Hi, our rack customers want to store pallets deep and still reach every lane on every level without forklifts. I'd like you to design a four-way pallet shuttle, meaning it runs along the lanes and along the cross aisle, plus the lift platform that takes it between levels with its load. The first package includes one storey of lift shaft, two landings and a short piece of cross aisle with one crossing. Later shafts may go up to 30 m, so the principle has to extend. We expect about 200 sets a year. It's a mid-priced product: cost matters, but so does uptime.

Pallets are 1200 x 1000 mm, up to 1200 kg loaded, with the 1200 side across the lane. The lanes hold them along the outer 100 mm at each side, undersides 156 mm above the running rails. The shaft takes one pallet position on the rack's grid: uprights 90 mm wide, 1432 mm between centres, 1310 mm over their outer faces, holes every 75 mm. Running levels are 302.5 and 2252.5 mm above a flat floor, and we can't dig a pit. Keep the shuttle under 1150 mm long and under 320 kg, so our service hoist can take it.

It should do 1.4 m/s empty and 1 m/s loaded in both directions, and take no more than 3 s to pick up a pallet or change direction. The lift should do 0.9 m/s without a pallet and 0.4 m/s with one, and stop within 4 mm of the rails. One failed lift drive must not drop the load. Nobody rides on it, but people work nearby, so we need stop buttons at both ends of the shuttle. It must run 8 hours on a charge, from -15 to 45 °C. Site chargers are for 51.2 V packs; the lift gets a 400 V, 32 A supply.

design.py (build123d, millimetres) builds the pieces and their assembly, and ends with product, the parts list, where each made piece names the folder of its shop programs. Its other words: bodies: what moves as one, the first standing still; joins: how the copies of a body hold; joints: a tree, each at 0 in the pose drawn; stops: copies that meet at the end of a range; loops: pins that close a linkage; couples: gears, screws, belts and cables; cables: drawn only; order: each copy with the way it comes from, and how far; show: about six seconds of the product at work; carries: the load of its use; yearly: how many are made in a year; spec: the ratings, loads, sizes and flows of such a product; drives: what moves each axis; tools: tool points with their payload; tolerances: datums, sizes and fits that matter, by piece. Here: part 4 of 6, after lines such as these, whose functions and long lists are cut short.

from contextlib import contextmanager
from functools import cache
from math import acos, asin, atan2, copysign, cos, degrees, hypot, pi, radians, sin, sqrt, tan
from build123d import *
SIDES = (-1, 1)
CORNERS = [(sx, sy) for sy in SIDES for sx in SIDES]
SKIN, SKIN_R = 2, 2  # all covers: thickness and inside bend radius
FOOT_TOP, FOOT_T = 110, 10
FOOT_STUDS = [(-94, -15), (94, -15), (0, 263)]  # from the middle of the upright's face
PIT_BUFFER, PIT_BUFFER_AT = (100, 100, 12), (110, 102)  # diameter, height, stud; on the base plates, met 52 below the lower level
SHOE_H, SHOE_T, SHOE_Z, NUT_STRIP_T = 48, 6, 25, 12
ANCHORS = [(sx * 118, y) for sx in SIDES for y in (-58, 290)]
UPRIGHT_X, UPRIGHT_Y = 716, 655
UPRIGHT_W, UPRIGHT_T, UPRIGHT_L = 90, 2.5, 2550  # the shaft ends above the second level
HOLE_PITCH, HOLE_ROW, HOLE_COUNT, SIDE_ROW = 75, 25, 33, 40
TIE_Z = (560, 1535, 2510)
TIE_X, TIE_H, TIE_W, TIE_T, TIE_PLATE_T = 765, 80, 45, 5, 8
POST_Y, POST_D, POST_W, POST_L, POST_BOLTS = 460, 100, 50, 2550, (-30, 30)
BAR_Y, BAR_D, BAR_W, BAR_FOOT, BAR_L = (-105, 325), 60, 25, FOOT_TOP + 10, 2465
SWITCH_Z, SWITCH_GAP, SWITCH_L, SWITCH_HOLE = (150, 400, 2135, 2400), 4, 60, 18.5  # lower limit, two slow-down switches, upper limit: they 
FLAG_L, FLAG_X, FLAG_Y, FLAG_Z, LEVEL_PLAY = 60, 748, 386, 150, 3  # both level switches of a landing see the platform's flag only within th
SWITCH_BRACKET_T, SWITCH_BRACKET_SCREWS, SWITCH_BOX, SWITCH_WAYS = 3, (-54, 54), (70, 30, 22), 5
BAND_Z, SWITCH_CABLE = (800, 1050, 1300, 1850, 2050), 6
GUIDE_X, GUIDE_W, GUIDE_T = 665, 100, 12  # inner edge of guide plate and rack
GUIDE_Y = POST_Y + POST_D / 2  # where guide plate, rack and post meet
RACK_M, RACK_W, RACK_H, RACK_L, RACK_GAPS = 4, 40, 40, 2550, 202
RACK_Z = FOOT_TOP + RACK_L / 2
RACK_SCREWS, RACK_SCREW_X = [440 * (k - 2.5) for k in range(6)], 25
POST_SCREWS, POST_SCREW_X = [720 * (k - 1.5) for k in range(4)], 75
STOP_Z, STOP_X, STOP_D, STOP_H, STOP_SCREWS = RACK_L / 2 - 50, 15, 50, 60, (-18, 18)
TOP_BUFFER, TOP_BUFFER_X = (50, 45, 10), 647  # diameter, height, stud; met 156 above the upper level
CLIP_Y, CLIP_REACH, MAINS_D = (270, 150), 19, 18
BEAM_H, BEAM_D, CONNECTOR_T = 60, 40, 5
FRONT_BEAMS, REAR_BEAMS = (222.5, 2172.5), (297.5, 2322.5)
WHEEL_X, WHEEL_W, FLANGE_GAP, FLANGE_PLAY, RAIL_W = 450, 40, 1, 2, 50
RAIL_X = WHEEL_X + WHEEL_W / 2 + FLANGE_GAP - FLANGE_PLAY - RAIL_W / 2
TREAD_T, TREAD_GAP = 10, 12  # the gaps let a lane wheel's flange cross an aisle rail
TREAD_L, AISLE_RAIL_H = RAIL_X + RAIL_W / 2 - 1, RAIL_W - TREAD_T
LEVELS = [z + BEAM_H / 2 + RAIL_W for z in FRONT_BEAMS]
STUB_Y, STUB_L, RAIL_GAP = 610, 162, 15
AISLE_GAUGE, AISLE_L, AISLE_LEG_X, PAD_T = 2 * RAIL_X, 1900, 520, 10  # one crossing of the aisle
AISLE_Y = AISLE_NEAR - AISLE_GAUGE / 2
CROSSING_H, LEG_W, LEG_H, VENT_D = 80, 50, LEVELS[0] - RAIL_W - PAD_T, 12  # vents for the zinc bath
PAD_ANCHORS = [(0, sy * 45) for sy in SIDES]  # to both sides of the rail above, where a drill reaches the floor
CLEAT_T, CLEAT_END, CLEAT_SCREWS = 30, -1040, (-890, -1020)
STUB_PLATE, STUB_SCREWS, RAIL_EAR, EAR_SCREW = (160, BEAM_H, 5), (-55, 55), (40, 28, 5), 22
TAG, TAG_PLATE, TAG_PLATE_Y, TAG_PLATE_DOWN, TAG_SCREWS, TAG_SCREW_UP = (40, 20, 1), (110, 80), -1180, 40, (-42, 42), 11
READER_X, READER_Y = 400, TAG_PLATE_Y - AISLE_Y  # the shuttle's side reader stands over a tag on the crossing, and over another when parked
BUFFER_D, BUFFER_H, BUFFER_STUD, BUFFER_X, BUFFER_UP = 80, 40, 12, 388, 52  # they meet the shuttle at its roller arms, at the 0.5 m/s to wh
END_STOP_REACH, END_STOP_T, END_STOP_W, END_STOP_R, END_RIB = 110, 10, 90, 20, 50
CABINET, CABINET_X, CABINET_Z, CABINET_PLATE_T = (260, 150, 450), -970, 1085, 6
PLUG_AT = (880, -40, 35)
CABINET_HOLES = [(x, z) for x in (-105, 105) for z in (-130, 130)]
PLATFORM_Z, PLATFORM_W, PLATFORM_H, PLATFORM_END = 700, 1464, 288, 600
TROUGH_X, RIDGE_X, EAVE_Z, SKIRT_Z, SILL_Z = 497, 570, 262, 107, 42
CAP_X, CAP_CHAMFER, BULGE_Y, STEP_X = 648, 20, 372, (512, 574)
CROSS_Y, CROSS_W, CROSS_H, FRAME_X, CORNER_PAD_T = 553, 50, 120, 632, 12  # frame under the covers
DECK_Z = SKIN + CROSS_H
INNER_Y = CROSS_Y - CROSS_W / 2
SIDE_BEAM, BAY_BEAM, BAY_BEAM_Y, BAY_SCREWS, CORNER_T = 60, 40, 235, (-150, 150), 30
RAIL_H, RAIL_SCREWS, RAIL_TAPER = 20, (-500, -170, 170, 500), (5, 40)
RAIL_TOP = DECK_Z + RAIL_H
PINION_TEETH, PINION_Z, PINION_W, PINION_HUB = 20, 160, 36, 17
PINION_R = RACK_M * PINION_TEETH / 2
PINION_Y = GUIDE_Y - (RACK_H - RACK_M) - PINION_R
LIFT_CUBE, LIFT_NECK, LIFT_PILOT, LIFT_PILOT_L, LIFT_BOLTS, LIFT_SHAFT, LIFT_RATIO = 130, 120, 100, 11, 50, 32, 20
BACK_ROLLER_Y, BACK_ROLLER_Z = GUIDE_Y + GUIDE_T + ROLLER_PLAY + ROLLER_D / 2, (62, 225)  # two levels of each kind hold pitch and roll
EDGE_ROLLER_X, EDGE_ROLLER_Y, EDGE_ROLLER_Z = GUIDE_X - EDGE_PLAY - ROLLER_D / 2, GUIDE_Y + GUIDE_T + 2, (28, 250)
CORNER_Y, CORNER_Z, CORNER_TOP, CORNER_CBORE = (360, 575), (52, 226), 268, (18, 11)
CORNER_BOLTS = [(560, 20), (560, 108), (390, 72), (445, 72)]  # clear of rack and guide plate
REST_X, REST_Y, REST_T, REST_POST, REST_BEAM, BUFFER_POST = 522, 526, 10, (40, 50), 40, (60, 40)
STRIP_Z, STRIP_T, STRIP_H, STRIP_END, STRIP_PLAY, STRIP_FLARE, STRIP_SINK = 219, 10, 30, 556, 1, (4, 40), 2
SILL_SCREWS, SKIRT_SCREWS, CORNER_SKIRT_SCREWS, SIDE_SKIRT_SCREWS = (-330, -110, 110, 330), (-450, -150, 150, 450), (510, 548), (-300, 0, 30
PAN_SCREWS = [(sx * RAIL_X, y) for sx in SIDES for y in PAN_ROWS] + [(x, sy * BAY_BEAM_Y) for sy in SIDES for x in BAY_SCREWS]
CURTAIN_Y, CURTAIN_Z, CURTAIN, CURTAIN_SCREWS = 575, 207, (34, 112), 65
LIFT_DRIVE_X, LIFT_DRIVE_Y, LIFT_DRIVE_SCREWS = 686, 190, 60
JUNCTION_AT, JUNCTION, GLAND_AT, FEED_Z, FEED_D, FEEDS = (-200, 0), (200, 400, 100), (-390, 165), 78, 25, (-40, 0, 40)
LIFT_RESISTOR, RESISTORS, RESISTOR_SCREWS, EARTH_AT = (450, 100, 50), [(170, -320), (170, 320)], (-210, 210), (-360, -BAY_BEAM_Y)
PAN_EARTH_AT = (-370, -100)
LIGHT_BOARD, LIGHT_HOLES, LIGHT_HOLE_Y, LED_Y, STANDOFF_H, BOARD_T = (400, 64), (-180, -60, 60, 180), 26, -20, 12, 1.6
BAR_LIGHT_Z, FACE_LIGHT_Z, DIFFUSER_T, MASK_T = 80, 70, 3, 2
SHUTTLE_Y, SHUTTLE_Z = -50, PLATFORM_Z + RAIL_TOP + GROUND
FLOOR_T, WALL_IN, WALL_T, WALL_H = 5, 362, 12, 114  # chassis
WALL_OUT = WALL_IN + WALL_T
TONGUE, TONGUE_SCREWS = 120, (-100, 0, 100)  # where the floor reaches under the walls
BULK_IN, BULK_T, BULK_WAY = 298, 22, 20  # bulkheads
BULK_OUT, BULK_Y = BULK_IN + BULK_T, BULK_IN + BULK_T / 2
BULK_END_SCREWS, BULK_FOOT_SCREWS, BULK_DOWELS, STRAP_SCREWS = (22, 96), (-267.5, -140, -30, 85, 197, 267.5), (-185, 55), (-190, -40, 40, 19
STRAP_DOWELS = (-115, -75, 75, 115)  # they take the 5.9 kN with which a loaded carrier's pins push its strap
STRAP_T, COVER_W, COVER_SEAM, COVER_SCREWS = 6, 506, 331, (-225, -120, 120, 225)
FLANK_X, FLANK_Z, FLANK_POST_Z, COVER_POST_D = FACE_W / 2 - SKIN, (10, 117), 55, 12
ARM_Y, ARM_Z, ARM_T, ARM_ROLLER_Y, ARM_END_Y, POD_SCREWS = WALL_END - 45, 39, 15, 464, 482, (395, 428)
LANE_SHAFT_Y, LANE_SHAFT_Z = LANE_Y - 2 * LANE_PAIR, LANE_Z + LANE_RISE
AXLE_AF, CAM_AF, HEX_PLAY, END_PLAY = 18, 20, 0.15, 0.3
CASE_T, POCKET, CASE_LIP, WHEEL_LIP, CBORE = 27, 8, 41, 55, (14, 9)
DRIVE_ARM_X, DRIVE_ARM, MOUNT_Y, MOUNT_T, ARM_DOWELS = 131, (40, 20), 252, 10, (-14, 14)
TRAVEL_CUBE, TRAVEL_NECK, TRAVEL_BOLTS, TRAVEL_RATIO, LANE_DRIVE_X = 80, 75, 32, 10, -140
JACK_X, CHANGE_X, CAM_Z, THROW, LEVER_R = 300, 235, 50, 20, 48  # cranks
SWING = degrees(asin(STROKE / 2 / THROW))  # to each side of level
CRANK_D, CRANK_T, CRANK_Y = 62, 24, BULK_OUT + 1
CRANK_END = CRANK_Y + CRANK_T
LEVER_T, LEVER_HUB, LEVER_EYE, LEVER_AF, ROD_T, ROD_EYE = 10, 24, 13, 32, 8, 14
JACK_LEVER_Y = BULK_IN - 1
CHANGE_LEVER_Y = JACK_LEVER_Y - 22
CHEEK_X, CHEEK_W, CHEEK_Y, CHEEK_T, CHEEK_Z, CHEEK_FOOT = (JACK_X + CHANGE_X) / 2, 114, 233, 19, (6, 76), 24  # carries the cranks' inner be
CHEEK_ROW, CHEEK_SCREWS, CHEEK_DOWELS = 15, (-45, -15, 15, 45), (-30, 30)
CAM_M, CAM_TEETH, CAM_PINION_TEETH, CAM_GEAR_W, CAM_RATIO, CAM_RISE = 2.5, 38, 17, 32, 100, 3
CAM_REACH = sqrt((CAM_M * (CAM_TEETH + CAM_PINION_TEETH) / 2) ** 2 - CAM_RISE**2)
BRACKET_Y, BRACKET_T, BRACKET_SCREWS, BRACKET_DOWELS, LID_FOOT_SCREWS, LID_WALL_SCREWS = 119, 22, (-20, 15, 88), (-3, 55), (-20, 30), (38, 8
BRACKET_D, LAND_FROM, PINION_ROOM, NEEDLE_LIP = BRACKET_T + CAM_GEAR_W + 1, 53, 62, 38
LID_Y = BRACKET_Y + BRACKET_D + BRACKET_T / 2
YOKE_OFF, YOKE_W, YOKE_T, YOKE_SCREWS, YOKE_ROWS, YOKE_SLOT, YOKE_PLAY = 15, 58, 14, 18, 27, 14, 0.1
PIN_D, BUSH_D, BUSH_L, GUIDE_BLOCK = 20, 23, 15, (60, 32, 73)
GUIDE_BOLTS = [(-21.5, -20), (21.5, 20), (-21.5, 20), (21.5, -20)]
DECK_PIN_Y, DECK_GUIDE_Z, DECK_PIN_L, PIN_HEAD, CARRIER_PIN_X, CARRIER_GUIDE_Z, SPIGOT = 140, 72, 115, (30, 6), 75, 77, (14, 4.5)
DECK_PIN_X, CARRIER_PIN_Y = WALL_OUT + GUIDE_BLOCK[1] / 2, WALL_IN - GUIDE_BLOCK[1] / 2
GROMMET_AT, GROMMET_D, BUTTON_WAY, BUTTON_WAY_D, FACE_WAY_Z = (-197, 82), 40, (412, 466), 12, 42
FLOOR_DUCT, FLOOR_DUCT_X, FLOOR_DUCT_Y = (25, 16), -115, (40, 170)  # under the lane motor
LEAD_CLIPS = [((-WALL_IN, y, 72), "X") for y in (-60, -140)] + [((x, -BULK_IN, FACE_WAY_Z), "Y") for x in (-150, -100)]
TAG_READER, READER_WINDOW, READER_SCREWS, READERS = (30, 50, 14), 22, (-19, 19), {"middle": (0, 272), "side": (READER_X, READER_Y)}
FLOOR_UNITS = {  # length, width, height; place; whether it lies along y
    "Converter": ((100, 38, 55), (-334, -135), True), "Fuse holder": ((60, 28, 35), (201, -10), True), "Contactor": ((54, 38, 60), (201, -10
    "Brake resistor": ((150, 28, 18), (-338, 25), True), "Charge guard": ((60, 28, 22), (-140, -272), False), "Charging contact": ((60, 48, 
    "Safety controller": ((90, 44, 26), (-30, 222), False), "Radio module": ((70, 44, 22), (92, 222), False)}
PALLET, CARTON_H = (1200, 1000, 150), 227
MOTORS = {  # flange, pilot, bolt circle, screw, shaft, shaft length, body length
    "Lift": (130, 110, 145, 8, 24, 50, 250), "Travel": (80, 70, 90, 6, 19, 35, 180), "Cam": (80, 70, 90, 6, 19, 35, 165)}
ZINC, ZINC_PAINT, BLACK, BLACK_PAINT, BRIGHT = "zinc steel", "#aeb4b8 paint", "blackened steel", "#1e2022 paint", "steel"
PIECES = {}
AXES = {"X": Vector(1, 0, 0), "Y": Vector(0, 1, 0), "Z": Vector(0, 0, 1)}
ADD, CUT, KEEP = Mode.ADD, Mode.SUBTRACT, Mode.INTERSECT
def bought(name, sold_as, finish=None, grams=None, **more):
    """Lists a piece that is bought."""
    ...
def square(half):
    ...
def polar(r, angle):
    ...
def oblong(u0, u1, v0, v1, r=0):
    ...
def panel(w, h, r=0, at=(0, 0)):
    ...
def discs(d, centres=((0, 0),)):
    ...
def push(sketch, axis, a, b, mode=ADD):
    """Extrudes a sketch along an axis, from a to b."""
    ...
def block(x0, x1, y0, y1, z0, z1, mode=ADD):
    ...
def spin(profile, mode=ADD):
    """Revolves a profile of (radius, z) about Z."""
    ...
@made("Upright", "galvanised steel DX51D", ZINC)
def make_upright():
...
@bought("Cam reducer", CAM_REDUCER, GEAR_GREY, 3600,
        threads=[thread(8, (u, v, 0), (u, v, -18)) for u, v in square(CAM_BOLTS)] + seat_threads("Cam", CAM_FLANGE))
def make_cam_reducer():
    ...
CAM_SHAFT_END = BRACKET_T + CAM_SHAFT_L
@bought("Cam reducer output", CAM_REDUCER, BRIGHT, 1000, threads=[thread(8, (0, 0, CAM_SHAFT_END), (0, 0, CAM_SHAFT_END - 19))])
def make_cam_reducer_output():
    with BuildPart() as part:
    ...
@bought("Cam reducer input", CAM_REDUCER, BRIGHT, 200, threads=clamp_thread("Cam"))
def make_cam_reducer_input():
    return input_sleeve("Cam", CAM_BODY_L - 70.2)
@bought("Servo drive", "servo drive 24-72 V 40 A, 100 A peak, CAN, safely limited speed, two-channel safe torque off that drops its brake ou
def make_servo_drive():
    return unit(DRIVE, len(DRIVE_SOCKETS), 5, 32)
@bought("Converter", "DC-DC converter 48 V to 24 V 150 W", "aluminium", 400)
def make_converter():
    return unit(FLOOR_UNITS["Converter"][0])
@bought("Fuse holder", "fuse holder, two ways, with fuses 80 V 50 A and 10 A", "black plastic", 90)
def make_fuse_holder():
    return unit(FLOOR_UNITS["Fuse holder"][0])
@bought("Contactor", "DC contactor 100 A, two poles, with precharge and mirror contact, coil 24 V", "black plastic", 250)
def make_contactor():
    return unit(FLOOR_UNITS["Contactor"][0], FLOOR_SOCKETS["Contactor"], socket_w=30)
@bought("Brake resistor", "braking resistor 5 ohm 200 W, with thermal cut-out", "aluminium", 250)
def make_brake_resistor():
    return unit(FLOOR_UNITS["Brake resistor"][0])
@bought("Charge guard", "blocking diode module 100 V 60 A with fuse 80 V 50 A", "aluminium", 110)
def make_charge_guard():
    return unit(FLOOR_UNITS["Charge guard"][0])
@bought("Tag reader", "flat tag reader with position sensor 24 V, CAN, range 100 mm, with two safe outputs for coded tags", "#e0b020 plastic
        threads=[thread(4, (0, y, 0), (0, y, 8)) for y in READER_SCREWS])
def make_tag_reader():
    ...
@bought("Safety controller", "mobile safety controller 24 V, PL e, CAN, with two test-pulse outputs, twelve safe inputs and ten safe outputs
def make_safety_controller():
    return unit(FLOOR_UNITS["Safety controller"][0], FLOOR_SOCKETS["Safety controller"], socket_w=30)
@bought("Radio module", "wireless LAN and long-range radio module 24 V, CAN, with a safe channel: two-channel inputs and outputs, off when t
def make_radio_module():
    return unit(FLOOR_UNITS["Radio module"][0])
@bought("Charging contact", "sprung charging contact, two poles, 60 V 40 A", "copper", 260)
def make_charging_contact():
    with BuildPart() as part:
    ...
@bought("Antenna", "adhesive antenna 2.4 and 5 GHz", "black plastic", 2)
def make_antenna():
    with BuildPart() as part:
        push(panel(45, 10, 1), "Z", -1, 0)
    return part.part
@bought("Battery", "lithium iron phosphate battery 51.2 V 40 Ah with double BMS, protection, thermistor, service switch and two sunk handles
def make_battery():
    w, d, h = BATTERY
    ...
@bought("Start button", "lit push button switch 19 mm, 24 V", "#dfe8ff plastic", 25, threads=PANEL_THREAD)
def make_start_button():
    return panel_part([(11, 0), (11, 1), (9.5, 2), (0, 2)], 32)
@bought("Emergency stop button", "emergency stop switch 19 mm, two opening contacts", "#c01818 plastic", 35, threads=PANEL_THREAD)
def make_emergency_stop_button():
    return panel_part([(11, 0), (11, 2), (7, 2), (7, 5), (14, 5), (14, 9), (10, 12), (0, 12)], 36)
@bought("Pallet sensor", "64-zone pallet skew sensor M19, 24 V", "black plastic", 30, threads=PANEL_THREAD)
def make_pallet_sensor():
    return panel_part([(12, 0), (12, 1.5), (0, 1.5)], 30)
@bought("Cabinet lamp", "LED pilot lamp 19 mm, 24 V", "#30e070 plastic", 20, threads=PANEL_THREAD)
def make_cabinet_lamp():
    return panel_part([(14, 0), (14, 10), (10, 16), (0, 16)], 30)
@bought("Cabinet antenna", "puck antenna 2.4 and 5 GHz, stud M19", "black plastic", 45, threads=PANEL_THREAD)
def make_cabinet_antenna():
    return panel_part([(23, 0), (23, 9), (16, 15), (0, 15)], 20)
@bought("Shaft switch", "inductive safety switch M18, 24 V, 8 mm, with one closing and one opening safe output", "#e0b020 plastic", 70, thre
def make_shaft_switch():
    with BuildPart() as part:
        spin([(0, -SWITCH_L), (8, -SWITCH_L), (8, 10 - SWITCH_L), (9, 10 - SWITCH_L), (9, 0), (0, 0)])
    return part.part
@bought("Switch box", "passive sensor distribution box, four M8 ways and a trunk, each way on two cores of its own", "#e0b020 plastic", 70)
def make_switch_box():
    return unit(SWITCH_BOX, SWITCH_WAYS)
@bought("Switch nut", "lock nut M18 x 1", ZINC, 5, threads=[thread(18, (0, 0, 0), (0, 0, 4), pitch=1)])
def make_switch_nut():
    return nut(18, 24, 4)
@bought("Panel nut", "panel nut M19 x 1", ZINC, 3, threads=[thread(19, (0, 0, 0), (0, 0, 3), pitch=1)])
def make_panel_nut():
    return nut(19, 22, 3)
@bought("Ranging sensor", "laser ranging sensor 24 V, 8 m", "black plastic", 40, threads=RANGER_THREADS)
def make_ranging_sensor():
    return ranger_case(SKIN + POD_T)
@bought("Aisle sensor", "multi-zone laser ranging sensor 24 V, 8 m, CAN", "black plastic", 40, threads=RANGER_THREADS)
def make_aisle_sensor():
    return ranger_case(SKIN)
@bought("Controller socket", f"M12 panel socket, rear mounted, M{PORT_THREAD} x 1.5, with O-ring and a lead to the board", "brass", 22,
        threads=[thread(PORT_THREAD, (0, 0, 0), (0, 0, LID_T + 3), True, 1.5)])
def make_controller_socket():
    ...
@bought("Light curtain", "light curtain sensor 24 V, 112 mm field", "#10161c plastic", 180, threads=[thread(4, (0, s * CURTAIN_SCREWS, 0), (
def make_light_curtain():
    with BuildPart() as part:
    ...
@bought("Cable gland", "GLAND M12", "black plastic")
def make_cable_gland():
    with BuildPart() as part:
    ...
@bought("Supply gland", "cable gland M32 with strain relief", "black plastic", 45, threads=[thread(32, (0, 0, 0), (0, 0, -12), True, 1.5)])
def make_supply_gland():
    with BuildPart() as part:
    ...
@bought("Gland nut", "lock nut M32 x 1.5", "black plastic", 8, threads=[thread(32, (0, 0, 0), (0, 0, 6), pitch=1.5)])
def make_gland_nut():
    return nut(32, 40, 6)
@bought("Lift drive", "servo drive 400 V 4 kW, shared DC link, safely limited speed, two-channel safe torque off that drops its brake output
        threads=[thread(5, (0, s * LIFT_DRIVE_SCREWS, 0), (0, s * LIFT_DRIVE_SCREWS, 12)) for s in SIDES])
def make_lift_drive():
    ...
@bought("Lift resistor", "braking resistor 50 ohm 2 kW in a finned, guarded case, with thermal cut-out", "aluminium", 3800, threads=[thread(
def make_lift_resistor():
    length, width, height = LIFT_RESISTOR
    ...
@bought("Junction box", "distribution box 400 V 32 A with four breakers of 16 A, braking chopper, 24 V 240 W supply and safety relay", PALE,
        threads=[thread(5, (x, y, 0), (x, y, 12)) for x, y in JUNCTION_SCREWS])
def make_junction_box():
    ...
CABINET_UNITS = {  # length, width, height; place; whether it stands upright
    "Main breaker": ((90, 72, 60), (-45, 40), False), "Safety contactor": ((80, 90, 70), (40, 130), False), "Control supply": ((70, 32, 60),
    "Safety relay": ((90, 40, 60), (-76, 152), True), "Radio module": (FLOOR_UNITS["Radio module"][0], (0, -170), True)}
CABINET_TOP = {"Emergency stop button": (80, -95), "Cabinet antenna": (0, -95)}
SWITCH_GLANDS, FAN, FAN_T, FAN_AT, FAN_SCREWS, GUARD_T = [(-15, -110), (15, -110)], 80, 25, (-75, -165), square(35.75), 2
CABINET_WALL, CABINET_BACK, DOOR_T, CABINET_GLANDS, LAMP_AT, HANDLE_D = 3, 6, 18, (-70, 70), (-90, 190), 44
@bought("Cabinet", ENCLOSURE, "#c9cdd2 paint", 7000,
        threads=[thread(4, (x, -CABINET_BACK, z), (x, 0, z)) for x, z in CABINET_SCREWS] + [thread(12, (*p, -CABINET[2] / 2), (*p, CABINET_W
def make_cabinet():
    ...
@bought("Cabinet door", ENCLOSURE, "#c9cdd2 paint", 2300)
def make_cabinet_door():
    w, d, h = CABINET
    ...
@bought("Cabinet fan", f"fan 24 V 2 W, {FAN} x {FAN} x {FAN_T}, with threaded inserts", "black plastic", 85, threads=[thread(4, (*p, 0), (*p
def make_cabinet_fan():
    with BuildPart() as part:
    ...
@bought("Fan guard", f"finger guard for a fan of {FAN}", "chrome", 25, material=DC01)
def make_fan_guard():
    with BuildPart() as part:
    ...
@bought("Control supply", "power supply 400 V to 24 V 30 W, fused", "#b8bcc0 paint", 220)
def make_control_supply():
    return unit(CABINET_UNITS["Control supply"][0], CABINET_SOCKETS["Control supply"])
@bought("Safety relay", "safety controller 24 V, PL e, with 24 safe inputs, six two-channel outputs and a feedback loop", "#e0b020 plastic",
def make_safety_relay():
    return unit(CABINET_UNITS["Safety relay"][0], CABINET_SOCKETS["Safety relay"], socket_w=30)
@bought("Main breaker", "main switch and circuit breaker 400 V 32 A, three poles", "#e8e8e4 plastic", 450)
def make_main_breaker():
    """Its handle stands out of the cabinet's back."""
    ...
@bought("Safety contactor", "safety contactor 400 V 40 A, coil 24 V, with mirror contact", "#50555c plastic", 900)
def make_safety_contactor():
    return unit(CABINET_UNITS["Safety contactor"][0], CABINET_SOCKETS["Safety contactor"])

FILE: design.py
@bought("Mains plug", "plug IEC 60309, 400 V 32 A, five poles", "#c01818 plastic", 300, material="PA6")
def make_mains_plug():
    with BuildPart() as part:
        spin([(0, 0), (16, 0), (22, 30), (30, 45), (30, 100), (PLUG_AT[2], 100), (PLUG_AT[2], 112), (31, 112), (31, 150), (28, 150), (28, 115), (0, 115)])
        push(discs(6, [polar(15, 72 * k) for k in range(5)]), "Z", 114, 146)
    return part.part


@bought("Pallet", "plastic pallet 1200 x 1000 x 150", "#14529e plastic", 18000, material="HDPE", prop=True)
def make_pallet():
    w, d, h = PALLET
    with BuildPart() as part:
        push(panel(w, d, 25), "Z", 0, h)
        for s in SIDES:
            push(panel(315, 75, 8, (s * 253, 68)), "Y", -d / 2, d / 2, CUT)
            push(oblong(s * 225 - 140, s * 225 + 140, -10, 105, 8), "X", -w / 2, w / 2, CUT)
    return part.part


@bought("Cartons", "wrapped stack of cartons", "#96714e paint", 120000, material="card", prop=True)
def make_cartons():
    d = PALLET[1]
    layers = [[(-590, -135), (-125, 235), (245, 595)], [(-585, -225), (-215, 150), (160, 595)], [(-560, -100), (150, 595)]]
    with BuildPart() as part:
        for k, layer in enumerate(layers):
            for x0, x1 in layer:
                for sy in SIDES:
                    block(x0, x1, sy * 4, sy * (d / 2 - 5), k * CARTON_H + 6 * (k > 0), (k + 1) * CARTON_H)
        block(-550, 585, 20 - d / 2, d / 2 - 20, 0, 2 * CARTON_H - 10)
        for x0, x1 in layers[-1]:
            block(x0 + 15, x1 - 15, 20 - d / 2, d / 2 - 20, CARTON_H, 3 * CARTON_H - 10)
    return part.part


# ================================================================ Fitting: places, bodies, joins and order

PLACES, BODIES, JOINS, JOINTS, COUPLES, LOOPS, ORDER = {}, {"shaft": []}, [], [], [], [], []
STEPS, FRAMES = [ORDER], [Location()]
X, Y, Z = AXES.values()
SIDE, END = {-1: "left", 1: "right"}, {-1: "front", 1: "rear"}
PLATFORM, SHUTTLE = Pos(0, 0, PLATFORM_Z), Pos(0, SHUTTLE_Y, SHUTTLE_Z)


def at(point, z=Z, x=None):
    """A place: where a piece's origin lies, and where its z and x point."""
    return Plane(point, x if x is not None else (X if abs(z.X) < 0.9 else Y), z).location


def point(p):
    return [round(v, 3) for v in (FRAMES[-1] * Pos(p)).position]


def way_of(direction):
    return [round(a - b, 4) for a, b in zip((FRAMES[-1] * Pos(direction)).position, FRAMES[-1].position)]


@contextmanager
def within(frame):
    FRAMES.append(FRAMES[-1] * frame)
    yield
    FRAMES.pop()


@contextmanager
def group(name, way, travel):
    """What is put inside is built aside, then brought in as one."""
    STEPS.append([])
    yield
    ORDER.append({"group": name, "steps": STEPS.pop()})
    step(["@" + name], way, travel)


def step(copies, way, travel):
    moves = {"path": [way_of(move) for move in way]} if isinstance(way, list) else {"from": way_of(way), "travel": travel}
    STEPS[-1].append({"put": copies, **(moves if STEPS[-1] else {})})


def copy(piece, body, place):
    PLACES.setdefault(piece, []).append(FRAMES[-1] * place)
    BODIES.setdefault(body, []).append(name := f"{piece}-{len(PLACES[piece])}")
    return name


def put(piece, body, places, way=Z, travel=150):
    """One step of the assembly; gives the copy's name, or the copies' names."""
    names = [copy(piece, body, p) for p in (places if isinstance(places, list) else [places])]
    step(names, way, travel)
    return names if isinstance(places, list) else names[0]


def put_unit(parts, way=Z, travel=150):
    """The parts of one bought unit: (piece, body, place)."""
    names = [copy(*part) for part in parts]
    step(names, way, travel)
    return names

def screws(kind, m, length, body, heads, out, travel=None):
    """Screws at these points, driven in from the side "out"."""
    name = f"{kind} M{m}x{length}"
    PIECES[name] = {"bought": f"{SCREW_STANDARDS[kind]} M{m}x{length} with thread lock", "finish": BLACK}
    return put(name, body, [at(p, out) for p in heads], out, travel or length + 15)


CAP, BUTTON, SUNK, SET = SCREW_STANDARDS


def join(how, a, *others):
    JOINS.extend([a, b, how] for b in others)


def rivet_nuts(m, body, host, mouths, out):
    join("crimp", host, *put(f"Rivet nut M{m}", body, [at(p, out) for p in mouths], out, 40))


def hinge(name, on, centre, axis, **more):
    JOINTS.append({"name": name, "type": "hinge", "on": on, "moves": name, "at": point(centre), "axis": way_of(axis), **more})


def slide(name, on, moves, centre, axis, span, **more):
    JOINTS.append({"name": name, "type": "slide", "on": on, "moves": moves, "at": point(centre), "axis": way_of(axis), "range": span, **more})


def couple(follows, drive, between, **more):
    COUPLES.append({"follows": follows, "drive": drive, "between": between, **more})


def meshed(angle, count, toward, other):
    """The angle of a gear of "other" teeth that lies in that direction from one at "angle"."""
    return toward + 180 - 180 / other - (angle - toward) * count / other


def roller(name, body, face, out):
    """A cam follower on a hinge of its own."""
    hinge(name, body, face, out)
    return put_unit([("Roller stud", body, at(face, out)), ("Roller ring", name, at(face, out))], out, 35)[1]


def bearing(inner_body, outer_body, face, up, way, kind="Bearing"):
    return put_unit([(f"{kind} inner ring", inner_body, at(face, up)), (f"{kind} outer ring", outer_body, at(face, up))], way, 60)


def needles(host, mouths, out, piece="Needle bearing"):
    """Pressed in flush with a face."""
    join("press", host, *put(piece, "shuttle", [at(p, -out) for p in mouths], out, 40))


def dowels(body, host, mouths, out, proud=DOWEL_L / 2):
    join("press", host, *put("Dowel", body, [at(Vector(p) + out * proud, -out) for p in mouths], out, 30))


MOTOR_COPIES, MOTOR_PLUGS = {}, {}


def gearmotor(kind, name, body, out_body, case, key, ratio):
    """A reducer with its motor; "key" is where the output's key or hexagon points."""
    flange, rotor = case * {"Lift": LIFT_FLANGE, "Travel": TRAVEL_FLANGE, "Cam": CAM_FLANGE}[kind], name + " rotor"
    toward, m = Plane(flange).z_dir, MOTORS[kind][3]
    output = at(case.position, Plane(case).z_dir, key)
    _, shaft, sleeve = put_unit([(f"{kind} reducer", body, case), (f"{kind} reducer output", out_body, output), (f"{kind} reducer input", rotor, flange)])
    upright = at(flange.position, toward, Z.cross(toward))
    MOTOR_COPIES[name] = put_unit([(f"{kind} motor", body, upright), (f"{kind} motor rotor", rotor, upright)], -toward, 80)
    MOTOR_PLUGS[name] = [terminal(body, (upright * Pos(p)).position, -toward) for p in motor_sockets(kind)]
    screws(CAP, m, {6: 20, 8: 25}[m], body, [(flange * Pos(u, v, -10)).position for u, v in motor_bolts(kind)], -toward)
    screws(CAP, 5, 12, rotor, [(flange * Pos(clamp_screw(kind))).position], Plane(flange).y_dir, 80)
    join("clamp", sleeve, MOTOR_COPIES[name][1])
    hinge(rotor, body, flange.position, toward)
    couple(rotor, out_body, [sleeve, shaft], ratio=ratio, unit=True)


def terminal(body, place, out):
    """Where a cable ends, and the way it leaves."""
    return body, Vector(point(place)), Vector(way_of(out))


def panel_device(piece, body, face, out, thickness):
    put(piece, body, at(face, out), out, 60)
    put("Panel nut", body, at(Vector(face) - out * thickness, -out), -out, 45)


def studs(body, sheet, face_y, z):
    """Stud-welded to the back of a sheet whose outside is at face_y."""
    join("weld", sheet, *put("Weld stud", body, [at((x, face_y + SKIN, z + LIGHT_HOLE_Y), Y) for x in LIGHT_HOLES], Y, 30))


def light(board, body, face_y, z):
    back = face_y + STANDOFF_H + BOARD_T
    put(board, body, at((0, back, z), -Y), Y, 40)
    screws(CAP, 3, 6, body, [(x, back, z + LIGHT_HOLE_Y) for x in LIGHT_HOLES], Y)


def tag_plate(body, y, rail_top):
    """Screwed to the inner side of the right rail, with its tag on the side reader's line."""
    face, z = RAIL_X - RAIL_W / 2, rail_top - TAG_PLATE_DOWN
    plate = put("Tag plate", body, Pos(face, y, z), -X, 50)
    screws(BUTTON, 5, 8, body, [(face - SKIN, y + d, z + TAG_SCREW_UP) for d in TAG_SCREWS], -X)
    join("glue", plate, put("Position tag", body, at((READER_X, y, z), Z, Y), Z, 30))


def fit_feet():
    for sx, sy in CORNERS:
        with within(Pos(sx * UPRIGHT_X, sy * UPRIGHT_Y) * Rot(0, 0, 90 + 90 * sy)):
            hand = lambda middle: Pos(0, 0, middle) * Rot(0, 90 - 90 * sx * sy, 0) * Pos(0, 0, -middle)
            base = put("Base plate", "shaft", hand(FOOT_T / 2))
            put("Pit buffer", "shaft", Pos(sx * sy * PIT_BUFFER_AT[0], PIT_BUFFER_AT[1], FOOT_T), Z, 60)
            for anchor in put("Floor anchor", "shaft", [Pos(*p) for p in ANCHORS], Z, 30):
                join("rests", anchor, base)
            put("Levelling stud", "shaft", [Pos(*p, 150) for p in FOOT_STUDS])
            put("Lock nut", "shaft", [Pos(*p, FOOT_T) for p in FOOT_STUDS])
            put("Levelling nut", "shaft", [Pos(*p, FOOT_TOP - FOOT_T - 18) for p in FOOT_STUDS])
            with group(f"{END[sy]} {SIDE[sx]} upright", Z, 150):
                foot = put("Foot plate", "shaft", Pos(0, 0, FOOT_TOP) * hand(-FOOT_T / 2))
                join("weld", foot, put("Foot shoe", "shaft", Pos(0, 0, FOOT_TOP)))
                put("Upright", "shaft", Pos(0, 0, FOOT_TOP))
                for s in SIDES:
                    put("Shoe nut", "shaft", at((s * HOLE_ROW, UPRIGHT_T, FOOT_TOP + SHOE_Z), Y), [Y * 20, -X * (s * HOLE_ROW), Y * 70])
                screws(CAP, 10, 20, "shaft", [(s * HOLE_ROW, -SHOE_T, FOOT_TOP + SHOE_Z) for s in SIDES], -Y)
            put("Levelling nut", "shaft", [Pos(*p, FOOT_TOP) for p in FOOT_STUDS], Z, 60)


def fit_platform_frame():
    mid, top = SKIN + CROSS_H / 2, DECK_Z
    cross = [put("Cross beam", "platform", Pos(0, sy * CROSS_Y, mid) * Rot(0, 0, 90 - 90 * sy), Y * sy) for sy in SIDES]
    lengthwise = [put("Long beam", "platform", Pos(sx * RAIL_X, 0, mid)) for sx in SIDES]
    bay = put("Bay beam", "platform", [Pos(0, sy * BAY_BEAM_Y, SKIN + BAY_BEAM / 2) for sy in SIDES])
    for beam in lengthwise:
        join("weld", beam, *cross, *bay)
    join("weld", bay[0], put("Earth stud", "platform", Pos(*EARTH_AT, SKIN + BAY_BEAM)))
    join("weld", cross[1], *put("Buffer post", "platform", [Pos(sx * BUFFER_X, INNER_Y, top) for sx in SIDES]))
    for sx in SIDES:
        side = put("Side beam", "platform", Pos(sx * SIDE_BEAM_X, 0, SKIN + SIDE_BEAM / 2))
        join("weld", side, *cross)
        for sy, beam in zip(SIDES, cross):
            join("weld", put("Corner pad", "platform", at((sx * (FRAME_X - CORNER_PAD_T / 2), 0, 0), Z, X * sy), X * sx), beam, side)
            join("weld", beam, put("Rest post", "platform", at((sx * (TROUGH_X + SKIN), sy * REST_Y, top), Z, X * sx)))
    for sx, beam in zip(SIDES, lengthwise):
        rivet_nuts(8, "platform", beam, [(sx * RAIL_X, y, top) for y in RAIL_SCREWS], Z)


CORNER_PLATES = {}


def fit_lift_drives():
    gap = RACK_Z + pi * RACK_M / 2 - PLATFORM_Z - PINION_Z
    for k, (sx, sy) in enumerate(CORNERS):
        corner, out = f"{END[sy]} {SIDE[sx]}", X * sx
        name, (u, v) = corner + " pinion", polar(1, 90 - 90 * sy + sy * degrees(gap / PINION_R))
        centre, key = Vector(sx * FRAME_X, sy * PINION_Y, PINION_Z), Vector(0, u, v)
        face, outside = centre + out * (PINION_X - FRAME_X), sx * (FRAME_X + CORNER_T)
        with group(corner + " lift drive", Z, 300):
            gearmotor("Lift", name, "platform", name, at(centre, out, -Y * sy), key, LIFT_RATIO)
            pinion = put("Lift pinion", name, at(face, out, key), out, 80)
            screws(SET, 6, 10, name, [face - out * (PINION_HUB / 2) + key * (LIFT_SHAFT / 2 + LIFT_KEY[1] - 0.3 + 10)], key)
            CORNER_PLATES[sx, sy] = put("Corner plate " + "AB"[sx != sy], "platform", at(centre, out, Y * sx), out, 100)
            screws(CAP, 10, 35, "platform", [centre + Vector(sx * (CORNER_T - CORNER_CBORE[1]), u, v) for u, v in square(LIFT_BOLTS)], out)
            for level, back_z, edge_z in zip(("lower", "upper"), BACK_ROLLER_Z, EDGE_ROLLER_Z):
                roller(f"{corner} {level} back roller", "platform", (outside, sy * BACK_ROLLER_Y, back_z), out)
                roller(f"{corner} {level} edge roller", "platform", (sx * EDGE_ROLLER_X, sy * EDGE_ROLLER_Y, edge_z), -Y * sy)
        screws(CAP, 12, 45, "platform", [(outside, sy * y, z) for y, z in CORNER_BOLTS], out)
        hinge(name, "platform", face, X)
        couple(name, "lift", [pinion, f"Rack-{k + 1}"], ratio=-sy * degrees(1 / PINION_R))


def fit_platform_covers():
    body = "platform"
    for s in SIDES:
        put("Sleeve grommet", body, [at((s * (RAIL_X + CROSS_W / 2), y, FEED_Z), -X * s) for y in FEEDS], -X * s, 60)
        put("Sleeve grommet", body, at((0, s * (CROSS_Y + CROSS_W / 2), BAR_LIGHT_Z), -Y * s), -Y * s, 60)
    with group("floor pan", -Z, 150):
        put("Floor pan", body, Pos())
        put("Earth nut", body, Pos(*PAN_EARTH_AT, SKIN), Z, 30)
        screws(BUTTON, 8, 16, body, [(*PAN_EARTH_AT, 0)], -Z)  # takes the lug of the pan's earth lead
        put("Junction box", body, Pos(*JUNCTION_AT, SKIN))
        put("Lift resistor", body, [Pos(*p, SKIN) for p in RESISTORS])
        screws(BUTTON, 5, 12, body, [(x, y, 0) for x, y in PAN_UNIT_SCREWS], -Z)
        put("Supply gland", body, at((*GLAND_AT, 0), -Z), -Z, 40)
        put("Gland nut", body, Pos(*GLAND_AT, SKIN), Z, 40)
    screws(BUTTON, 4, 8, body, [(x, y, 0) for x, y in PAN_SCREWS], -Z)
    for sy in SIDES:
        with within(Rot(0, 0, 90 + 90 * sy)):
            with group(f"{END[sy]} sill", -Y, 150):
                sill = put("Sill cover", body, Pos())
                studs(body, sill, -PLATFORM_END, BAR_LIGHT_Z)
                window = Vector(0, SKIN - PLATFORM_END, BAR_LIGHT_Z + LED_Y)
                mask = put("Bar mask", body, at(window, -Y), Y, 100)
                join("glue", mask, sill, put("Bar diffuser", body, at(window + Y * MASK_T, -Y), Y, 100))  # an elastic bond, as all on acrylic
                if sy < 0:  # the middle reader meets it as the shuttle boards
                    join("glue", sill, put("Position tag", body, Pos(0, -CROSS_Y, DECK_Z + SKIN), Z, 30))
                light("Bar light board", body, -PLATFORM_END, BAR_LIGHT_Z)
            screws(BUTTON, 4, 8, body, [(x, -CROSS_Y, DECK_Z + SKIN) for x in SILL_SCREWS], Z)
            put("End skirt", body, Pos(), -Z, 150)
            for sx in SIDES:
                put(f"{SIDE[sx].title()} corner skirt", body, Pos(), -Z, 150)
            screws(BUTTON, 4, 8, body, [(x, -CROSS_Y, 0) for x in ALL_SKIRT_SCREWS], -Z)
    tag_plate(body, SHUTTLE_Y + READER_Y, RAIL_TOP)
    for sx in SIDES:
        put("Platform rail", body, Pos(sx * RAIL_X, 0, DECK_Z))
        screws(SUNK, 8, 40, body, [(sx * RAIL_X, y, RAIL_TOP) for y in RAIL_SCREWS], Z)
        put("Buffer", body, at((sx * BUFFER_X, INNER_Y, RAIL_TOP + BUFFER_UP), -Y), -Y, 40)
    for sx in SIDES:
        with within(Rot(0, 0, 90 - 90 * sx)):
            put("Side skirt", body, Pos(), -Z, 150)
            screws(BUTTON, 4, 8, body, [(SIDE_BEAM_X, y, 0) for y in SIDE_SKIRT_SCREWS], -Z)
            put("Lift drive", body, [Pos(LIFT_DRIVE_X, sy * LIFT_DRIVE_Y, SKIN) for sy in SIDES], Z, 300)
            screws(BUTTON, 5, 12, body, [(LIFT_DRIVE_X, sy * LIFT_DRIVE_Y + s * LIFT_DRIVE_SCREWS, 0) for s, sy in CORNERS], -Z)
            put("Rest beam", body, Pos(REST_X, 0, DECK_Z + REST_POST_H))
            with group(f"{SIDE[sx]} housing", Z, 300):
                housing = put("Side housing", body, Pos())
                join("weld", housing, *(cheeks := put("Housing cheek", body, [Pos(0, sy * (BULGE_Y - SKIN / 2), 0) for sy in SIDES], -Z, 300)))
                if sx < 0:
                    join("weld", cheeks[0], put("Level flag", body, Pos(0, 0, FLAG_Z), -Y, 50))
                join("weld", housing, put("Right housing cap", body, Pos(), -Y, 50), put("Left housing cap", body, Rot(0, 0, 180), Y, 50))
                put("Light curtain", body, [at((TROUGH_X + SKIN, sy * CURTAIN_Y, CURTAIN_Z), -X, -Y) for sy in SIDES], [X * 5, -Z * 300])
                screws(BUTTON, 4, 10, body, [(TROUGH_X, sy * CURTAIN_Y, CURTAIN_Z + s * CURTAIN_SCREWS) for s, sy in CORNERS], -X)
            put("Pallet rest", body, Pos(REST_X, 0, PLATFORM_H))
            screws(SUNK, 10, 70, body, [(REST_X, sy * REST_Y, PLATFORM_H + REST_T) for sy in SIDES], Z)
            put("Guide strip", body, Pos(TROUGH_X, 0, STRIP_Z), -X, 50)
            screws(SUNK, 8, 20, body, [(TROUGH_X - STRIP_T + STRIP_SINK, sy * REST_Y, STRIP_Z) for sy in SIDES], -X)


def upright_bolts(sy, columns, middle, rows, plate):
    """Nut strips inside the uprights, and screws through a plate on their faces."""
    face = sy * UPRIGHT_Y
    for x in columns:
        inward = X * (UPRIGHT_X * (1 if x > 0 else -1) - x)
        put("Nut strip", "shaft", at((x, face - sy * UPRIGHT_T, middle), -Y * sy, X), [-Y * (20 * sy), inward, -Y * (70 * sy)])
    screws(CAP, 10, 25 if plate == TIE_PLATE_T else 20, "shaft", [(x, face + sy * plate, middle + k * HOLE_PITCH) for x in columns for k in rows], Y * sy)


SWITCH_FACE, LEVEL_FACE, BRACKET_FACE, JACK_SCREW = -PLATFORM_W / 2 - SWITCH_GAP, -FLAG_X - SWITCH_GAP, -TIE_X - SWITCH_BRACKET_T, 30


def shaft_switches(face, y, heights, inner, outer):
    """Each is clamped in its hole by two nuts."""
    put("Shaft switch", "shaft", [at((face, y, z), X) for z in heights], -X, 60)
    for x, out in ((inner, X), (outer, -X)):
        put("Switch nut", "shaft", [at((x, y, z), out) for z in heights], out, 50)


def fit_shaft():
    body = "shaft"
    for sx, sy in CORNERS:
        flipped = at((sx * GUIDE_X, sy * GUIDE_Y, RACK_Z), Z * (-sx * sy), X * sx)
        with group(f"{END[sy]} {SIDE[sx]} post", X * sx, 200):
            post = put("Guide post", body, at((sx * (TIE_X - POST_W / 2), sy * POST_Y, FOOT_TOP), Z, X * sx))
            rivet_nuts(10, body, post, [(sx * TIE_X, sy * POST_Y + d, z) for d in POST_BOLTS for z in TIE_Z], X * sx)
            rivet_nuts(8, body, post, [(sx * (GUIDE_X + POST_SCREW_X), sy * GUIDE_Y, RACK_Z + z) for z in POST_SCREWS], Y * sy)
            put("Guide plate", body, flipped, Y * sy, 50)
            put("Rack", body, flipped, -Y * sy, 100)
            for length, x, heights in ((25, RACK_SCREW_X, RACK_SCREWS), (30, POST_SCREW_X, POST_SCREWS)):
                screws(SUNK, 8, length, body, [(sx * (GUIDE_X + x), sy * (GUIDE_Y + GUIDE_T), RACK_Z + z) for z in heights], Y * sy)
            stop = Vector(sx * (GUIDE_X + STOP_X), sy * (GUIDE_Y + GUIDE_T), RACK_Z + STOP_Z)
            put("Top stop", body, at(stop, Y * sy, X * sx), Y * sy, 50)
            screws(CAP, 10, 60, body, [stop + Y * (STOP_D * sy) + Z * d for d in STOP_SCREWS], Y * sy)
            put("Top buffer", body, at((sx * TOP_BUFFER_X, stop.Y + sy * STOP_D / 2, stop.Z - STOP_H / 2), -Z), -Z, 40)
    for y, piece in zip(BAR_Y, ("Upright bar", "Switch bar")):
        with group(piece.lower(), -X, 100):
            bar = put(piece, body, at((BAR_W / 2 - TIE_X, y, BAR_FOOT), Z, -X))
            rivet_nuts(8, body, bar, [(-TIE_X, y, z) for z in TIE_Z], -X)
            if y == BAR_Y[1]:
                shaft_switches(SWITCH_FACE, y, SWITCH_Z, BAR_W - TIE_X, -TIE_X)
                for z in FLAG_LEVELS:
                    put("Switch bracket", body, Pos(-TIE_X, y, z), -X, 50)
                    screws(BUTTON, 5, 8, body, [(BRACKET_FACE, y, z + d) for d in SWITCH_BRACKET_SCREWS], -X)
                    put("Switch box", body, at((BRACKET_FACE, y, z), -X, Z), -X, 50)
                    screws(BUTTON, 4, 10, body, [(BRACKET_FACE - 3, *p) for p in ears(SWITCH_BOX, (y, z), True)], -X)
                    shaft_switches(LEVEL_FACE, FLAG_Y, [z + d for d in LEVEL_SWITCHES], -TIE_X, BRACKET_FACE)
                STEPS[-1].append({"put": (bands := [copy("Cable tie", body, Pos(BAR_W / 2 - TIE_X, y, z)) for z in BAND_Z]), "in_place": "tied"})
                for band in bands:
                    join("tie", band, bar)
    for sx in SIDES:
        bolt_x = sx * (UPRIGHT_X + HOLE_ROW)
        for z in TIE_Z:
            with group(f"{SIDE[sx]} tie at {z}", X * sx, 150):
                tie = put("Side tie", body, at((sx * TIE_X, 0, z), Z * sx, X * sx))
                join("weld", tie, *[put("Tie plate", body, at((bolt_x, sy * (UPRIGHT_Y + TIE_PLATE_T / 2), z), Y, X * sx), Y * sy, 50) for sy in SIDES])
            for sy in SIDES:
                upright_bolts(sy, [bolt_x], z, (-1, 0, 1), TIE_PLATE_T)
            screws(CAP, 10, 30, body, [(sx * (TIE_X + TIE_T), sy * POST_Y + d, z) for sy in SIDES for d in POST_BOLTS], X * sx)
            put("Jack nut", body, [at((sx * (TIE_X + TIE_T), sy * POST_Y, z), X * sx) for sy in SIDES], X * sx, 50)
            screws(CAP, 10, JACK_SCREW, body, [(sx * (TIE_X + JACK_SCREW), sy * POST_Y, z) for sy in SIDES], X * sx)
            if sx < 0:
                screws(BUTTON, 8, 25, body, [(-TIE_X - TIE_T, y, z) for y in BAR_Y], -X)
    put("Cable clip", body, [Pos(-TIE_X, y, TIE_Z[1]) for y in CLIP_Y], X, 50)
    screws(BUTTON, 5, 8, body, [(2 - TIE_X, y - CLIP_REACH, TIE_Z[1]) for y in CLIP_Y], X)
    for sy, heights in zip(SIDES, (FRONT_BEAMS, REAR_BEAMS)):
        for z in heights:
            with group(f"{END[sy]} beam at {z:.0f}", Y * sy, 250):
                beam = put("Rack beam", body, Pos(0, sy * (UPRIGHT_Y - BEAM_D / 2), z) * Rot(0, 0, 90 + 90 * sy))
                plate = "Rail bracket" if z == FRONT_BEAMS[0] else "Beam connector"
                join("weld", beam, *put(plate, body, [at((sx * UPRIGHT_X, sy * (UPRIGHT_Y + CONNECTOR_T / 2), z), -Y * sx, X * sx) for sx in SIDES], Y * sy, 50))
                for sx in SIDES if sy < 0 else ():
                    join("weld", beam, put("Rail stub", body, Pos(sx * RAIL_X, -STUB_Y, z + BEAM_H / 2 + RAIL_W / 2)))
                    if z == FRONT_BEAMS[0]:
                        join("weld", beam, put("Rail cleat", body, Pos(sx * RAIL_X, 0, LEVELS[0] - CROSSING_H), -Y))
                    put("Stub plate", body, Pos(sx * RAIL_X, -UPRIGHT_Y, z), -Y, 400)
                    screws(BUTTON, 10, 16, body, [(sx * RAIL_X + x, -UPRIGHT_Y - STUB_PLATE[2], z) for x in STUB_SCREWS], -Y)
            up = 1 if z == heights[0] else -1
            upright_bolts(sy, [sx * UPRIGHT_X + s * HOLE_ROW for s, sx in CORNERS], z + up * HOLE_PITCH / 2, (0, -up), CONNECTOR_T)


def fit_cabinet():
    body, (w, d, h) = "shaft", CABINET
    with within(Pos(CABINET_X, UPRIGHT_Y, CABINET_Z)):
        put("Cabinet plate", body, Pos(), Y, 50)
    upright_bolts(1, [CABINET_X + CABINET_BOLT_X], CABINET_Z, (-1, 1), CABINET_PLATE_T)
    with within(Pos(CABINET_X, UPRIGHT_Y, CABINET_Z)):
        side = Vector(-UPRIGHT_X - UPRIGHT_W / 2 - CABINET_X, -SIDE_ROW, 0)
        put("Earth nut", body, at(side + X * UPRIGHT_T, X), [X * 35, -Y * 45])
        screws(CAP, 8, 12, body, [side], -X)  # takes the lug of the shaft's earth lead
        put("Cabinet", body, Pos(), -X, 400)
        screws(BUTTON, 6, 12, body, [(x, -CABINET_BACK, z) for x, z in CABINET_HOLES], -Y)
        for piece, (size, (x, z), upright) in CABINET_UNITS.items():
            put(piece, body, at((x, -CABINET_BACK, z), -Y, Z if upright else X), -Y, 200)
            screws(BUTTON, 4, 8, body, [(u, -CABINET_BACK - 3, v) for u, v in ears(size, (x, z), upright)], -Y)
        panel_device("Cabinet lamp", body, (-w / 2, *LAMP_AT), -X, CABINET_WALL)
        for piece, place in CABINET_TOP.items():
            panel_device(piece, body, (*place, h / 2), Z, CABINET_WALL)
        put("Cabinet fan", body, at((CABINET_WALL - w / 2, *FAN_AT), -X), [X * 10, -Y * 150])
        put("Fan guard", body, at((-w / 2, *FAN_AT), -X), -X, 30)
        screws(BUTTON, 4, 12, body, [(-w / 2 - GUARD_T, FAN_AT[0] + u, FAN_AT[1] + v) for u, v in FAN_SCREWS], -X)
        put("Cable gland", body, [at((*p, -h / 2), -Z) for p in SWITCH_GLANDS], -Z, 30)
        put("Supply gland", body, [at((x, 10 - d / 2, -h / 2), -Z) for x in CABINET_GLANDS], -Z, 40)
        put("Gland nut", body, [Pos(x, 10 - d / 2, CABINET_WALL - h / 2) for x in CABINET_GLANDS], Z, 30)
        put("Cabinet door", body, Pos(), -Y, 100)
    put("Mains plug", body, at(PLUG_AT, X), X, 100)


def fit_aisle():
    body, top = "shaft", LEVELS[0]
    middle, inner = top - TREAD_T - AISLE_RAIL_H / 2, (AISLE_GAUGE - RAIL_W) / 2
    feet, pads = {sx: Pos(sx * AISLE_LEG_X, AISLE_Y - AISLE_GAUGE / 2) for sx in SIDES}, {}  # under the far rail
    with group("aisle", -Y, 200):
        rails = put("Aisle rail", body, [Pos(0, AISLE_Y + s * AISLE_GAUGE / 2, middle) * Rot(0, 0, 90 - 90 * s) for s in SIDES])
        for sx in SIDES:
            join("weld", crossing := put("Crossing rail", body, Pos(sx * RAIL_X, AISLE_Y, top - CROSSING_H / 2)), *rails)
            rivet_nuts(10, body, crossing, [(sx * RAIL_X, y, top - CROSSING_H) for y in CLEAT_SCREWS], -Z)
            for s, end in CORNERS:
                root = Vector(sx * RAIL_X + s * RAIL_W / 2, AISLE_Y + end * (inner - RAIL_EAR[2] / 2), middle)
                join("weld", crossing, put("Rail ear", body, at(root, Y, X * s), -Y * end, 30))
                screws(BUTTON, 10, 16, body, [root + Vector(s * EAR_SCREW, -end * RAIL_EAR[2] / 2, 0)], -Y * end)
            stop = Pos(sx * BUFFER_X, AISLE_Y - AISLE_GAUGE / 2, top - RAIL_W)
            join("weld", put("End stop", body, stop, -Z, 200), rails[0], put("End stop rib", body, stop, -Z, 200))
            for s, rail in zip(SIDES, rails):
                join("weld", rail, *put("Rail tread", body, [Pos(sx * x, AISLE_Y + s * AISLE_GAUGE / 2, top) for x in (TREAD_L / 2, 1.5 * TREAD_L + TREAD_GAP)]))
            leg = put("Aisle leg", body, feet[sx] * Pos(0, 0, PAD_T), X * sx, 200)
            pads[sx] = put("Leg pad", body, feet[sx], X * sx, 200)
            join("weld", leg, rails[0], pads[sx])
    tag_plate(body, TAG_PLATE_Y, top)
    for sx in SIDES:
        screws(CAP, 10, 55, body, [(sx * RAIL_X, y, top - CROSSING_H - CLEAT_T) for y in CLEAT_SCREWS], -Z)
        for anchor in put("Floor anchor", body, [feet[sx] * Pos(*p) for p in PAD_ANCHORS], Z, 30):
            join("rests", anchor, pads[sx])
        put("Buffer", body, at((sx * BUFFER_X, AISLE_Y - AISLE_GAUGE / 2 - END_STOP_REACH, top + BUFFER_UP), Y), Y, 40)


def guide(body, place, name, way):
    with group(name, way, 100):
        guide_block = put("Guide block", body, place)
        for s in SIDES:
            join("press", guide_block, put("Guide bush", body, place * Pos(0, 0, s * (GUIDE_BLOCK[2] - BUSH_L) / 2), Z * s, 40))


LATE_UNITS, LANE_DRIVE = ("Fuse holder", "Contactor"), Vector(LANE_DRIVE_X, LANE_SHAFT_Y, LANE_SHAFT_Z)


def floor_units(names):
    for name in names:
        size, place, along_y = FLOOR_UNITS[name]
        put(name, "shuttle", at((*place, FLOOR_T), Z, Y if along_y else X))
        screws(CAP, 4, 8, "shuttle", [(*p, FLOOR_T + 3) for p in ears(size, place, along_y)], Z)


def tag_reader(name, way):
    """It looks down through the floor, and is screwed on from below."""
    x, y = READERS[name]
    put("Tag reader", "shuttle", Pos(x, y, FLOOR_T), way, 60)
    screws(SUNK, 4, 12, "shuttle", [(x, y + d, 0) for d in READER_SCREWS], -Z)


def lead_clips(host, axis, side):
    """The clips on the inner face of a wall or bulkhead."""
    out = -AXES[axis] * side
    for place in [Vector(p) for p, normal in LEAD_CLIPS if normal == axis and Vector(p).dot(out) < 0]:
        join("glue", host, put("Lead clip", "shuttle", at(place, out, Z.cross(out)), out, 15))


def fit_floor():
    body = "shuttle"
    join("weld", floor := put("Floor plate", body, Pos()), put("Lane drive stand", body, at(LANE_DRIVE - X * (TRAVEL_CUBE / 2 + MOUNT_T), X)))
    join("glue", floor, put("Floor duct", body, Pos(FLOOR_DUCT_X, 0, FLOOR_T + FLOOR_DUCT[1] / 2), Z, 30))
    floor_units(name for name in FLOOR_UNITS if name not in LATE_UNITS)
    tag_reader("middle", Z)
    with group("lane drive", Z, 150):
        gearmotor("Travel", "lane", body, "lane shaft", at(LANE_DRIVE, X, -Y), Y, TRAVEL_RATIO)


def fit_walls():
    """They are screwed from the sides to bulkheads and drive lids, which dowels have placed on the floor."""
    body, flip = "shuttle", Pos(0, 0, ARM_Z + ARM_T / 2) * Rot(180, 0, 0) * Pos(0, 0, -ARM_Z - ARM_T / 2)
    for sx in SIDES:
        out = X * sx
        with group(f"{SIDE[sx]} wall", out, 150):
            wall = put(f"{SIDE[sx].title()} wall", body, Pos())
            join("weld", wall, *put("Roller arm", body, [Rot(0, 0, 90 - 90 * sx) * turn for turn in (Pos(), flip)], out))
            for sy in SIDES:
                guide(body, at((sx * DECK_PIN_X, sy * DECK_PIN_Y, DECK_GUIDE_Z), Z, Y), f"{END[sy]} {SIDE[sx]} deck guide", out)
                screws(CAP, 8, 25, body, [(sx * WALL_IN, sy * DECK_PIN_Y + u, DECK_GUIDE_Z + v) for u, v in GUIDE_BOLTS], -out)
            put("Cover post", body, at((sx * WALL_OUT, 0, FLANK_POST_Z), out), out)
            screws(CAP, 5, 20, body, [(sx * WALL_IN, 0, FLANK_POST_Z)], -out)
            put("Grommet", body, at((sx * WALL_IN, *GROMMET_AT), out), out, 30)
            lead_clips(wall, "X", sx)
            put("Small grommet", body, [Pos(sx * BUTTON_WAY[0], sy * BUTTON_WAY[1], ARM_Z) for sy in SIDES], Z, 30)
        screws(SUNK, 10, 30, body, [(sx * WALL_OUT, sy * BULK_Y, z) for sy in SIDES for z in BULK_END_SCREWS] + [(sx * WALL_OUT, LID_Y, z) for z in LID_WALL_SCREWS], out)
        screws(SUNK, 6, 16, body, [(sx * (WALL_IN + WALL_T / 2), y, 0) for y in TONGUE_SCREWS], -Z)


def upward(angle):
    """A direction in the plane of the cranks."""
    x, z = polar(1, angle)
    return Vector(x, 0, z)


CAM_NAMES = ("jack", "wheel change")
SHAFT_ANGLE = SWING + 30  # a corner of the cam shafts' hexagon


FLOOR_DOWEL = FLOOR_T - 0.5  # how far a dowel stands into the floor

def fit_cam_drives():
    body = "shuttle"
    for name, x, sx in zip(CAM_NAMES, CAM_DRIVES, SIDES):
        axis, pinion_body = Vector(x, BRACKET_Y, CAM_Z), name + " pinion"
        on = lambda depth, points: [axis + Vector(u, depth, v) for u, v in points]
        centre = on(0, [PINION_AT])[0]
        key = upward(meshed(SHAFT_ANGLE, CAM_TEETH, degrees(atan2(CAM_RISE, CAM_REACH)), CAM_PINION_TEETH))
        with group(name + " drive", Z, 150):
            bracket = put("Drive bracket", body, Pos(axis))
            needles(bracket, on(BRACKET_T, [(0, 0)]), Y)
            dowels(body, bracket, on(BRACKET_D, LAND_DOWELS), Y)
            dowels(body, bracket, [(x + d, BRACKET_Y + BRACKET_T / 2, FLOOR_T) for d in BRACKET_DOWELS], -Z, FLOOR_DOWEL)
            with group(name + " gearmotor", -Y, 100):
                gearmotor("Cam", name, body, pinion_body, at(centre, Y), key, CAM_RATIO)
            screws(CAP, 8, 30, body, on(BRACKET_T - CBORE[1], NEAR_BOLTS), Y)
            screws(CAP, 8, 60, body, on(BRACKET_D - CBORE[1], FAR_BOLTS), Y)
            pinion = put("Cam pinion", pinion_body, at(centre + Y * (BRACKET_T + 0.5), Y, key), Y, 60)
            axle_end(pinion_body, centre + Y * (CAM_SHAFT_END + 0.5), Y)
            gear = put("Cam gear", name, at(axis + Y * (BRACKET_T + 0.5), Y, upward(SHAFT_ANGLE)), Y, 100)
            with group(name + " lid", Y, 60):
                needles(put(f"{SIDE[sx].title()} drive lid", body, Pos(axis + Y * BRACKET_D)), on(BRACKET_D, [(0, 0), PINION_AT]), -Y)
            screws(CAP, 8, 30, body, on(BRACKET_D + BRACKET_T - CBORE[1], LAND_SCREWS), Y)
        screws(SUNK, 6, 16, body, [(x + d, BRACKET_Y + BRACKET_T / 2, 0) for d in BRACKET_SCREWS] + [(x + d, LID_Y, 0) for d in LID_FOOT_SCREWS], -Z)
        hinge(pinion_body, body, centre + Y * BRACKET_T, Y)
        couple(pinion_body, name, [pinion, gear], ratio=-CAM_TEETH / CAM_PINION_TEETH)


def axle_end(body, face, out):
    put("Axle washer", body, at(face, out), out, 30)
    screws(BUTTON, 8, 16, body, [Vector(face) + out * 3], out)


CRANK_SETS = list(zip(CAM_NAMES, CAM_DRIVES, ("Jack", "Change"), (JACK_LEVER_Y, CHANGE_LEVER_Y)))


def crank_bodies(name, drive_x, sy):
    return {drive_x: name, -drive_x: f"{END[sy]} {name} crank"}


def fit_crank_end(sy):
    """A bulkhead with its cheeks, cranks, levers and rods: built on the bench, then set on the floor's dowel holes."""
    body, out, arm, grip = "shuttle", Y * sy, upward(SWING + 90), upward(SWING)
    with group(f"{END[sy]} cranks", Z, 150):
        wall = put(f"{END[sy].title()} bulkhead", body, Pos(0, sy * BULK_Y, 0))
        needles(wall, [(x, sy * BULK_OUT, z) for x, z in CAM_AXES], out)
        join("glue", wall, put("Conduit", body, at((0, 0, FACE_WAY_Z), out), out, 50))
        lead_clips(wall, "Y", sy)
        dowels(body, wall, [(x, sy * BULK_Y, FLOOR_T) for x in BULK_DOWELS], -Z, FLOOR_DOWEL)
        dowels(body, wall, [(x, sy * BULK_Y, WALL_H) for x in STRAP_DOWELS], Z, STRAP_T - 0.5)
        for sx in SIDES:
            x = sx * CHEEK_X
            with group(f"{END[sy]} {SIDE[sx]} cheek", -out, 40):
                cheek = put("Crank cheek", body, at((x, 0, 0), Z, X * sy))
                needles(cheek, [(x + u, sy * (CHEEK_Y + CHEEK_T), z) for u, z in CHEEK_SEATS], out, "Needle cup")
                dowels(body, cheek, [(x + u, sy * BULK_IN, CHEEK_ROW) for u in CHEEK_DOWELS], out)
            screws(CAP, 8, 30, body, [(x + u, sy * (BULK_OUT - CBORE[1]), CHEEK_ROW) for u in CHEEK_SCREWS], out)
        for name, drive_x, kind, lever_y in CRANK_SETS:
            owners, rod_body, rod_y = crank_bodies(name, drive_x, sy), f"{END[sy]} {name} rod", sy * (lever_y - LEVER_T - 0.5 - ROD_T / 2)
            eye = lambda x, y=rod_y: Vector(x, y, CAM_Z) + arm * LEVER_R
            with group(rod_body, Z, 150):
                rod = put(f"{kind} rod", rod_body, at(eye(0), -Y))
                join("press", rod, *put("Rod bush", rod_body, [at(eye(x), Y) for x in owners], -out, 30))
                for x, owner in owners.items():
                    pin = put("Rod pin", owner, at(eye(x, sy * (lever_y - LEVER_T)), -out), -out, 40)
                    join("press", pin, put("Lever", owner, at((x, sy * (lever_y - LEVER_T / 2), CAM_Z), -Y, arm), out, 40))
            for x, owner in owners.items():
                shaft = put(f"{kind} crank", owner, at((x, sy * CRANK_Y, CAM_Z), out, upward(SWING + sy * CRANK_PIN_AT)), out, CRANK_L + 20)
                join("snap", put("Circlip", owner, at((x, sy * (CRANK_Y + CRANK_GROOVE), CAM_Z), -out, -X * sy), -out, 20), shaft)
                screws(SET, 6, 8, owner, [Vector(x, sy * (lever_y - LEVER_T / 2), CAM_Z) + grip * (LEVER_AF / 2 + 8)], grip)
            hinge(rod_body, name, eye(drive_x), Y)
            hinge(owners[-drive_x], body, (-drive_x, sy * BULK_Y, CAM_Z), Y)
            LOOPS.append({"between": [rod_body, owners[-drive_x]], "at": point(eye(-drive_x)), "axis": [0, 1, 0]})
    screws(SUNK, 6, 16, body, [(x, sy * BULK_Y, 0) for x in BULK_FOOT_SCREWS], -Z)


def fit_cranks():
    for sy in SIDES:
        fit_crank_end(sy)
    for name, drive_x, _, _ in CRANK_SETS:
        put("Cam shaft", name, at((drive_x, 0, CAM_Z), Y, upward(SHAFT_ANGLE)), -Y, 2 * CRANK_END + 20)
        flat = upward(SWING + 60)
        screws(SET, 6, 8, name, [Vector(drive_x, CRANK_Y + CRANK_T / 2, CAM_Z) + flat * (CAM_AF / 2 + 8)], flat)
    for name, drive_x, _, _ in CRANK_SETS:
        for sy in SIDES:
            for x, owner in crank_bodies(name, drive_x, sy).items():
                stud = at(Vector(x, sy * CRANK_END, CAM_Z) + upward(SWING) * THROW, Y * sy)
                put_unit([("Roller stud", owner, stud), ("Roller ring", owner, stud)], Y * sy, 35)
                if name == "jack":
                    put("Deck yoke", "deck", at((x + YOKE_OFF, sy * YOKE_Y, CAM_Z + ROLLER_UP), -Y), Y * sy, 40)
                if x == drive_x and (name != "jack" or sy < 0):
                    follower = "deck" if name == "jack" else f"{END[sy]} carrier"
                    LOOPS.append({"type": "slot", "between": [follower, name], "at": point((x + ROLLER_OFF, sy * YOKE_Y, CAM_Z + ROLLER_UP)), "axis": [0, 1, 0], "along": [1, 0, 0]})


TYRES, TYRE_OF = {}, {"Plain": "Tyre", "Flanged": "Flanged tyre"}
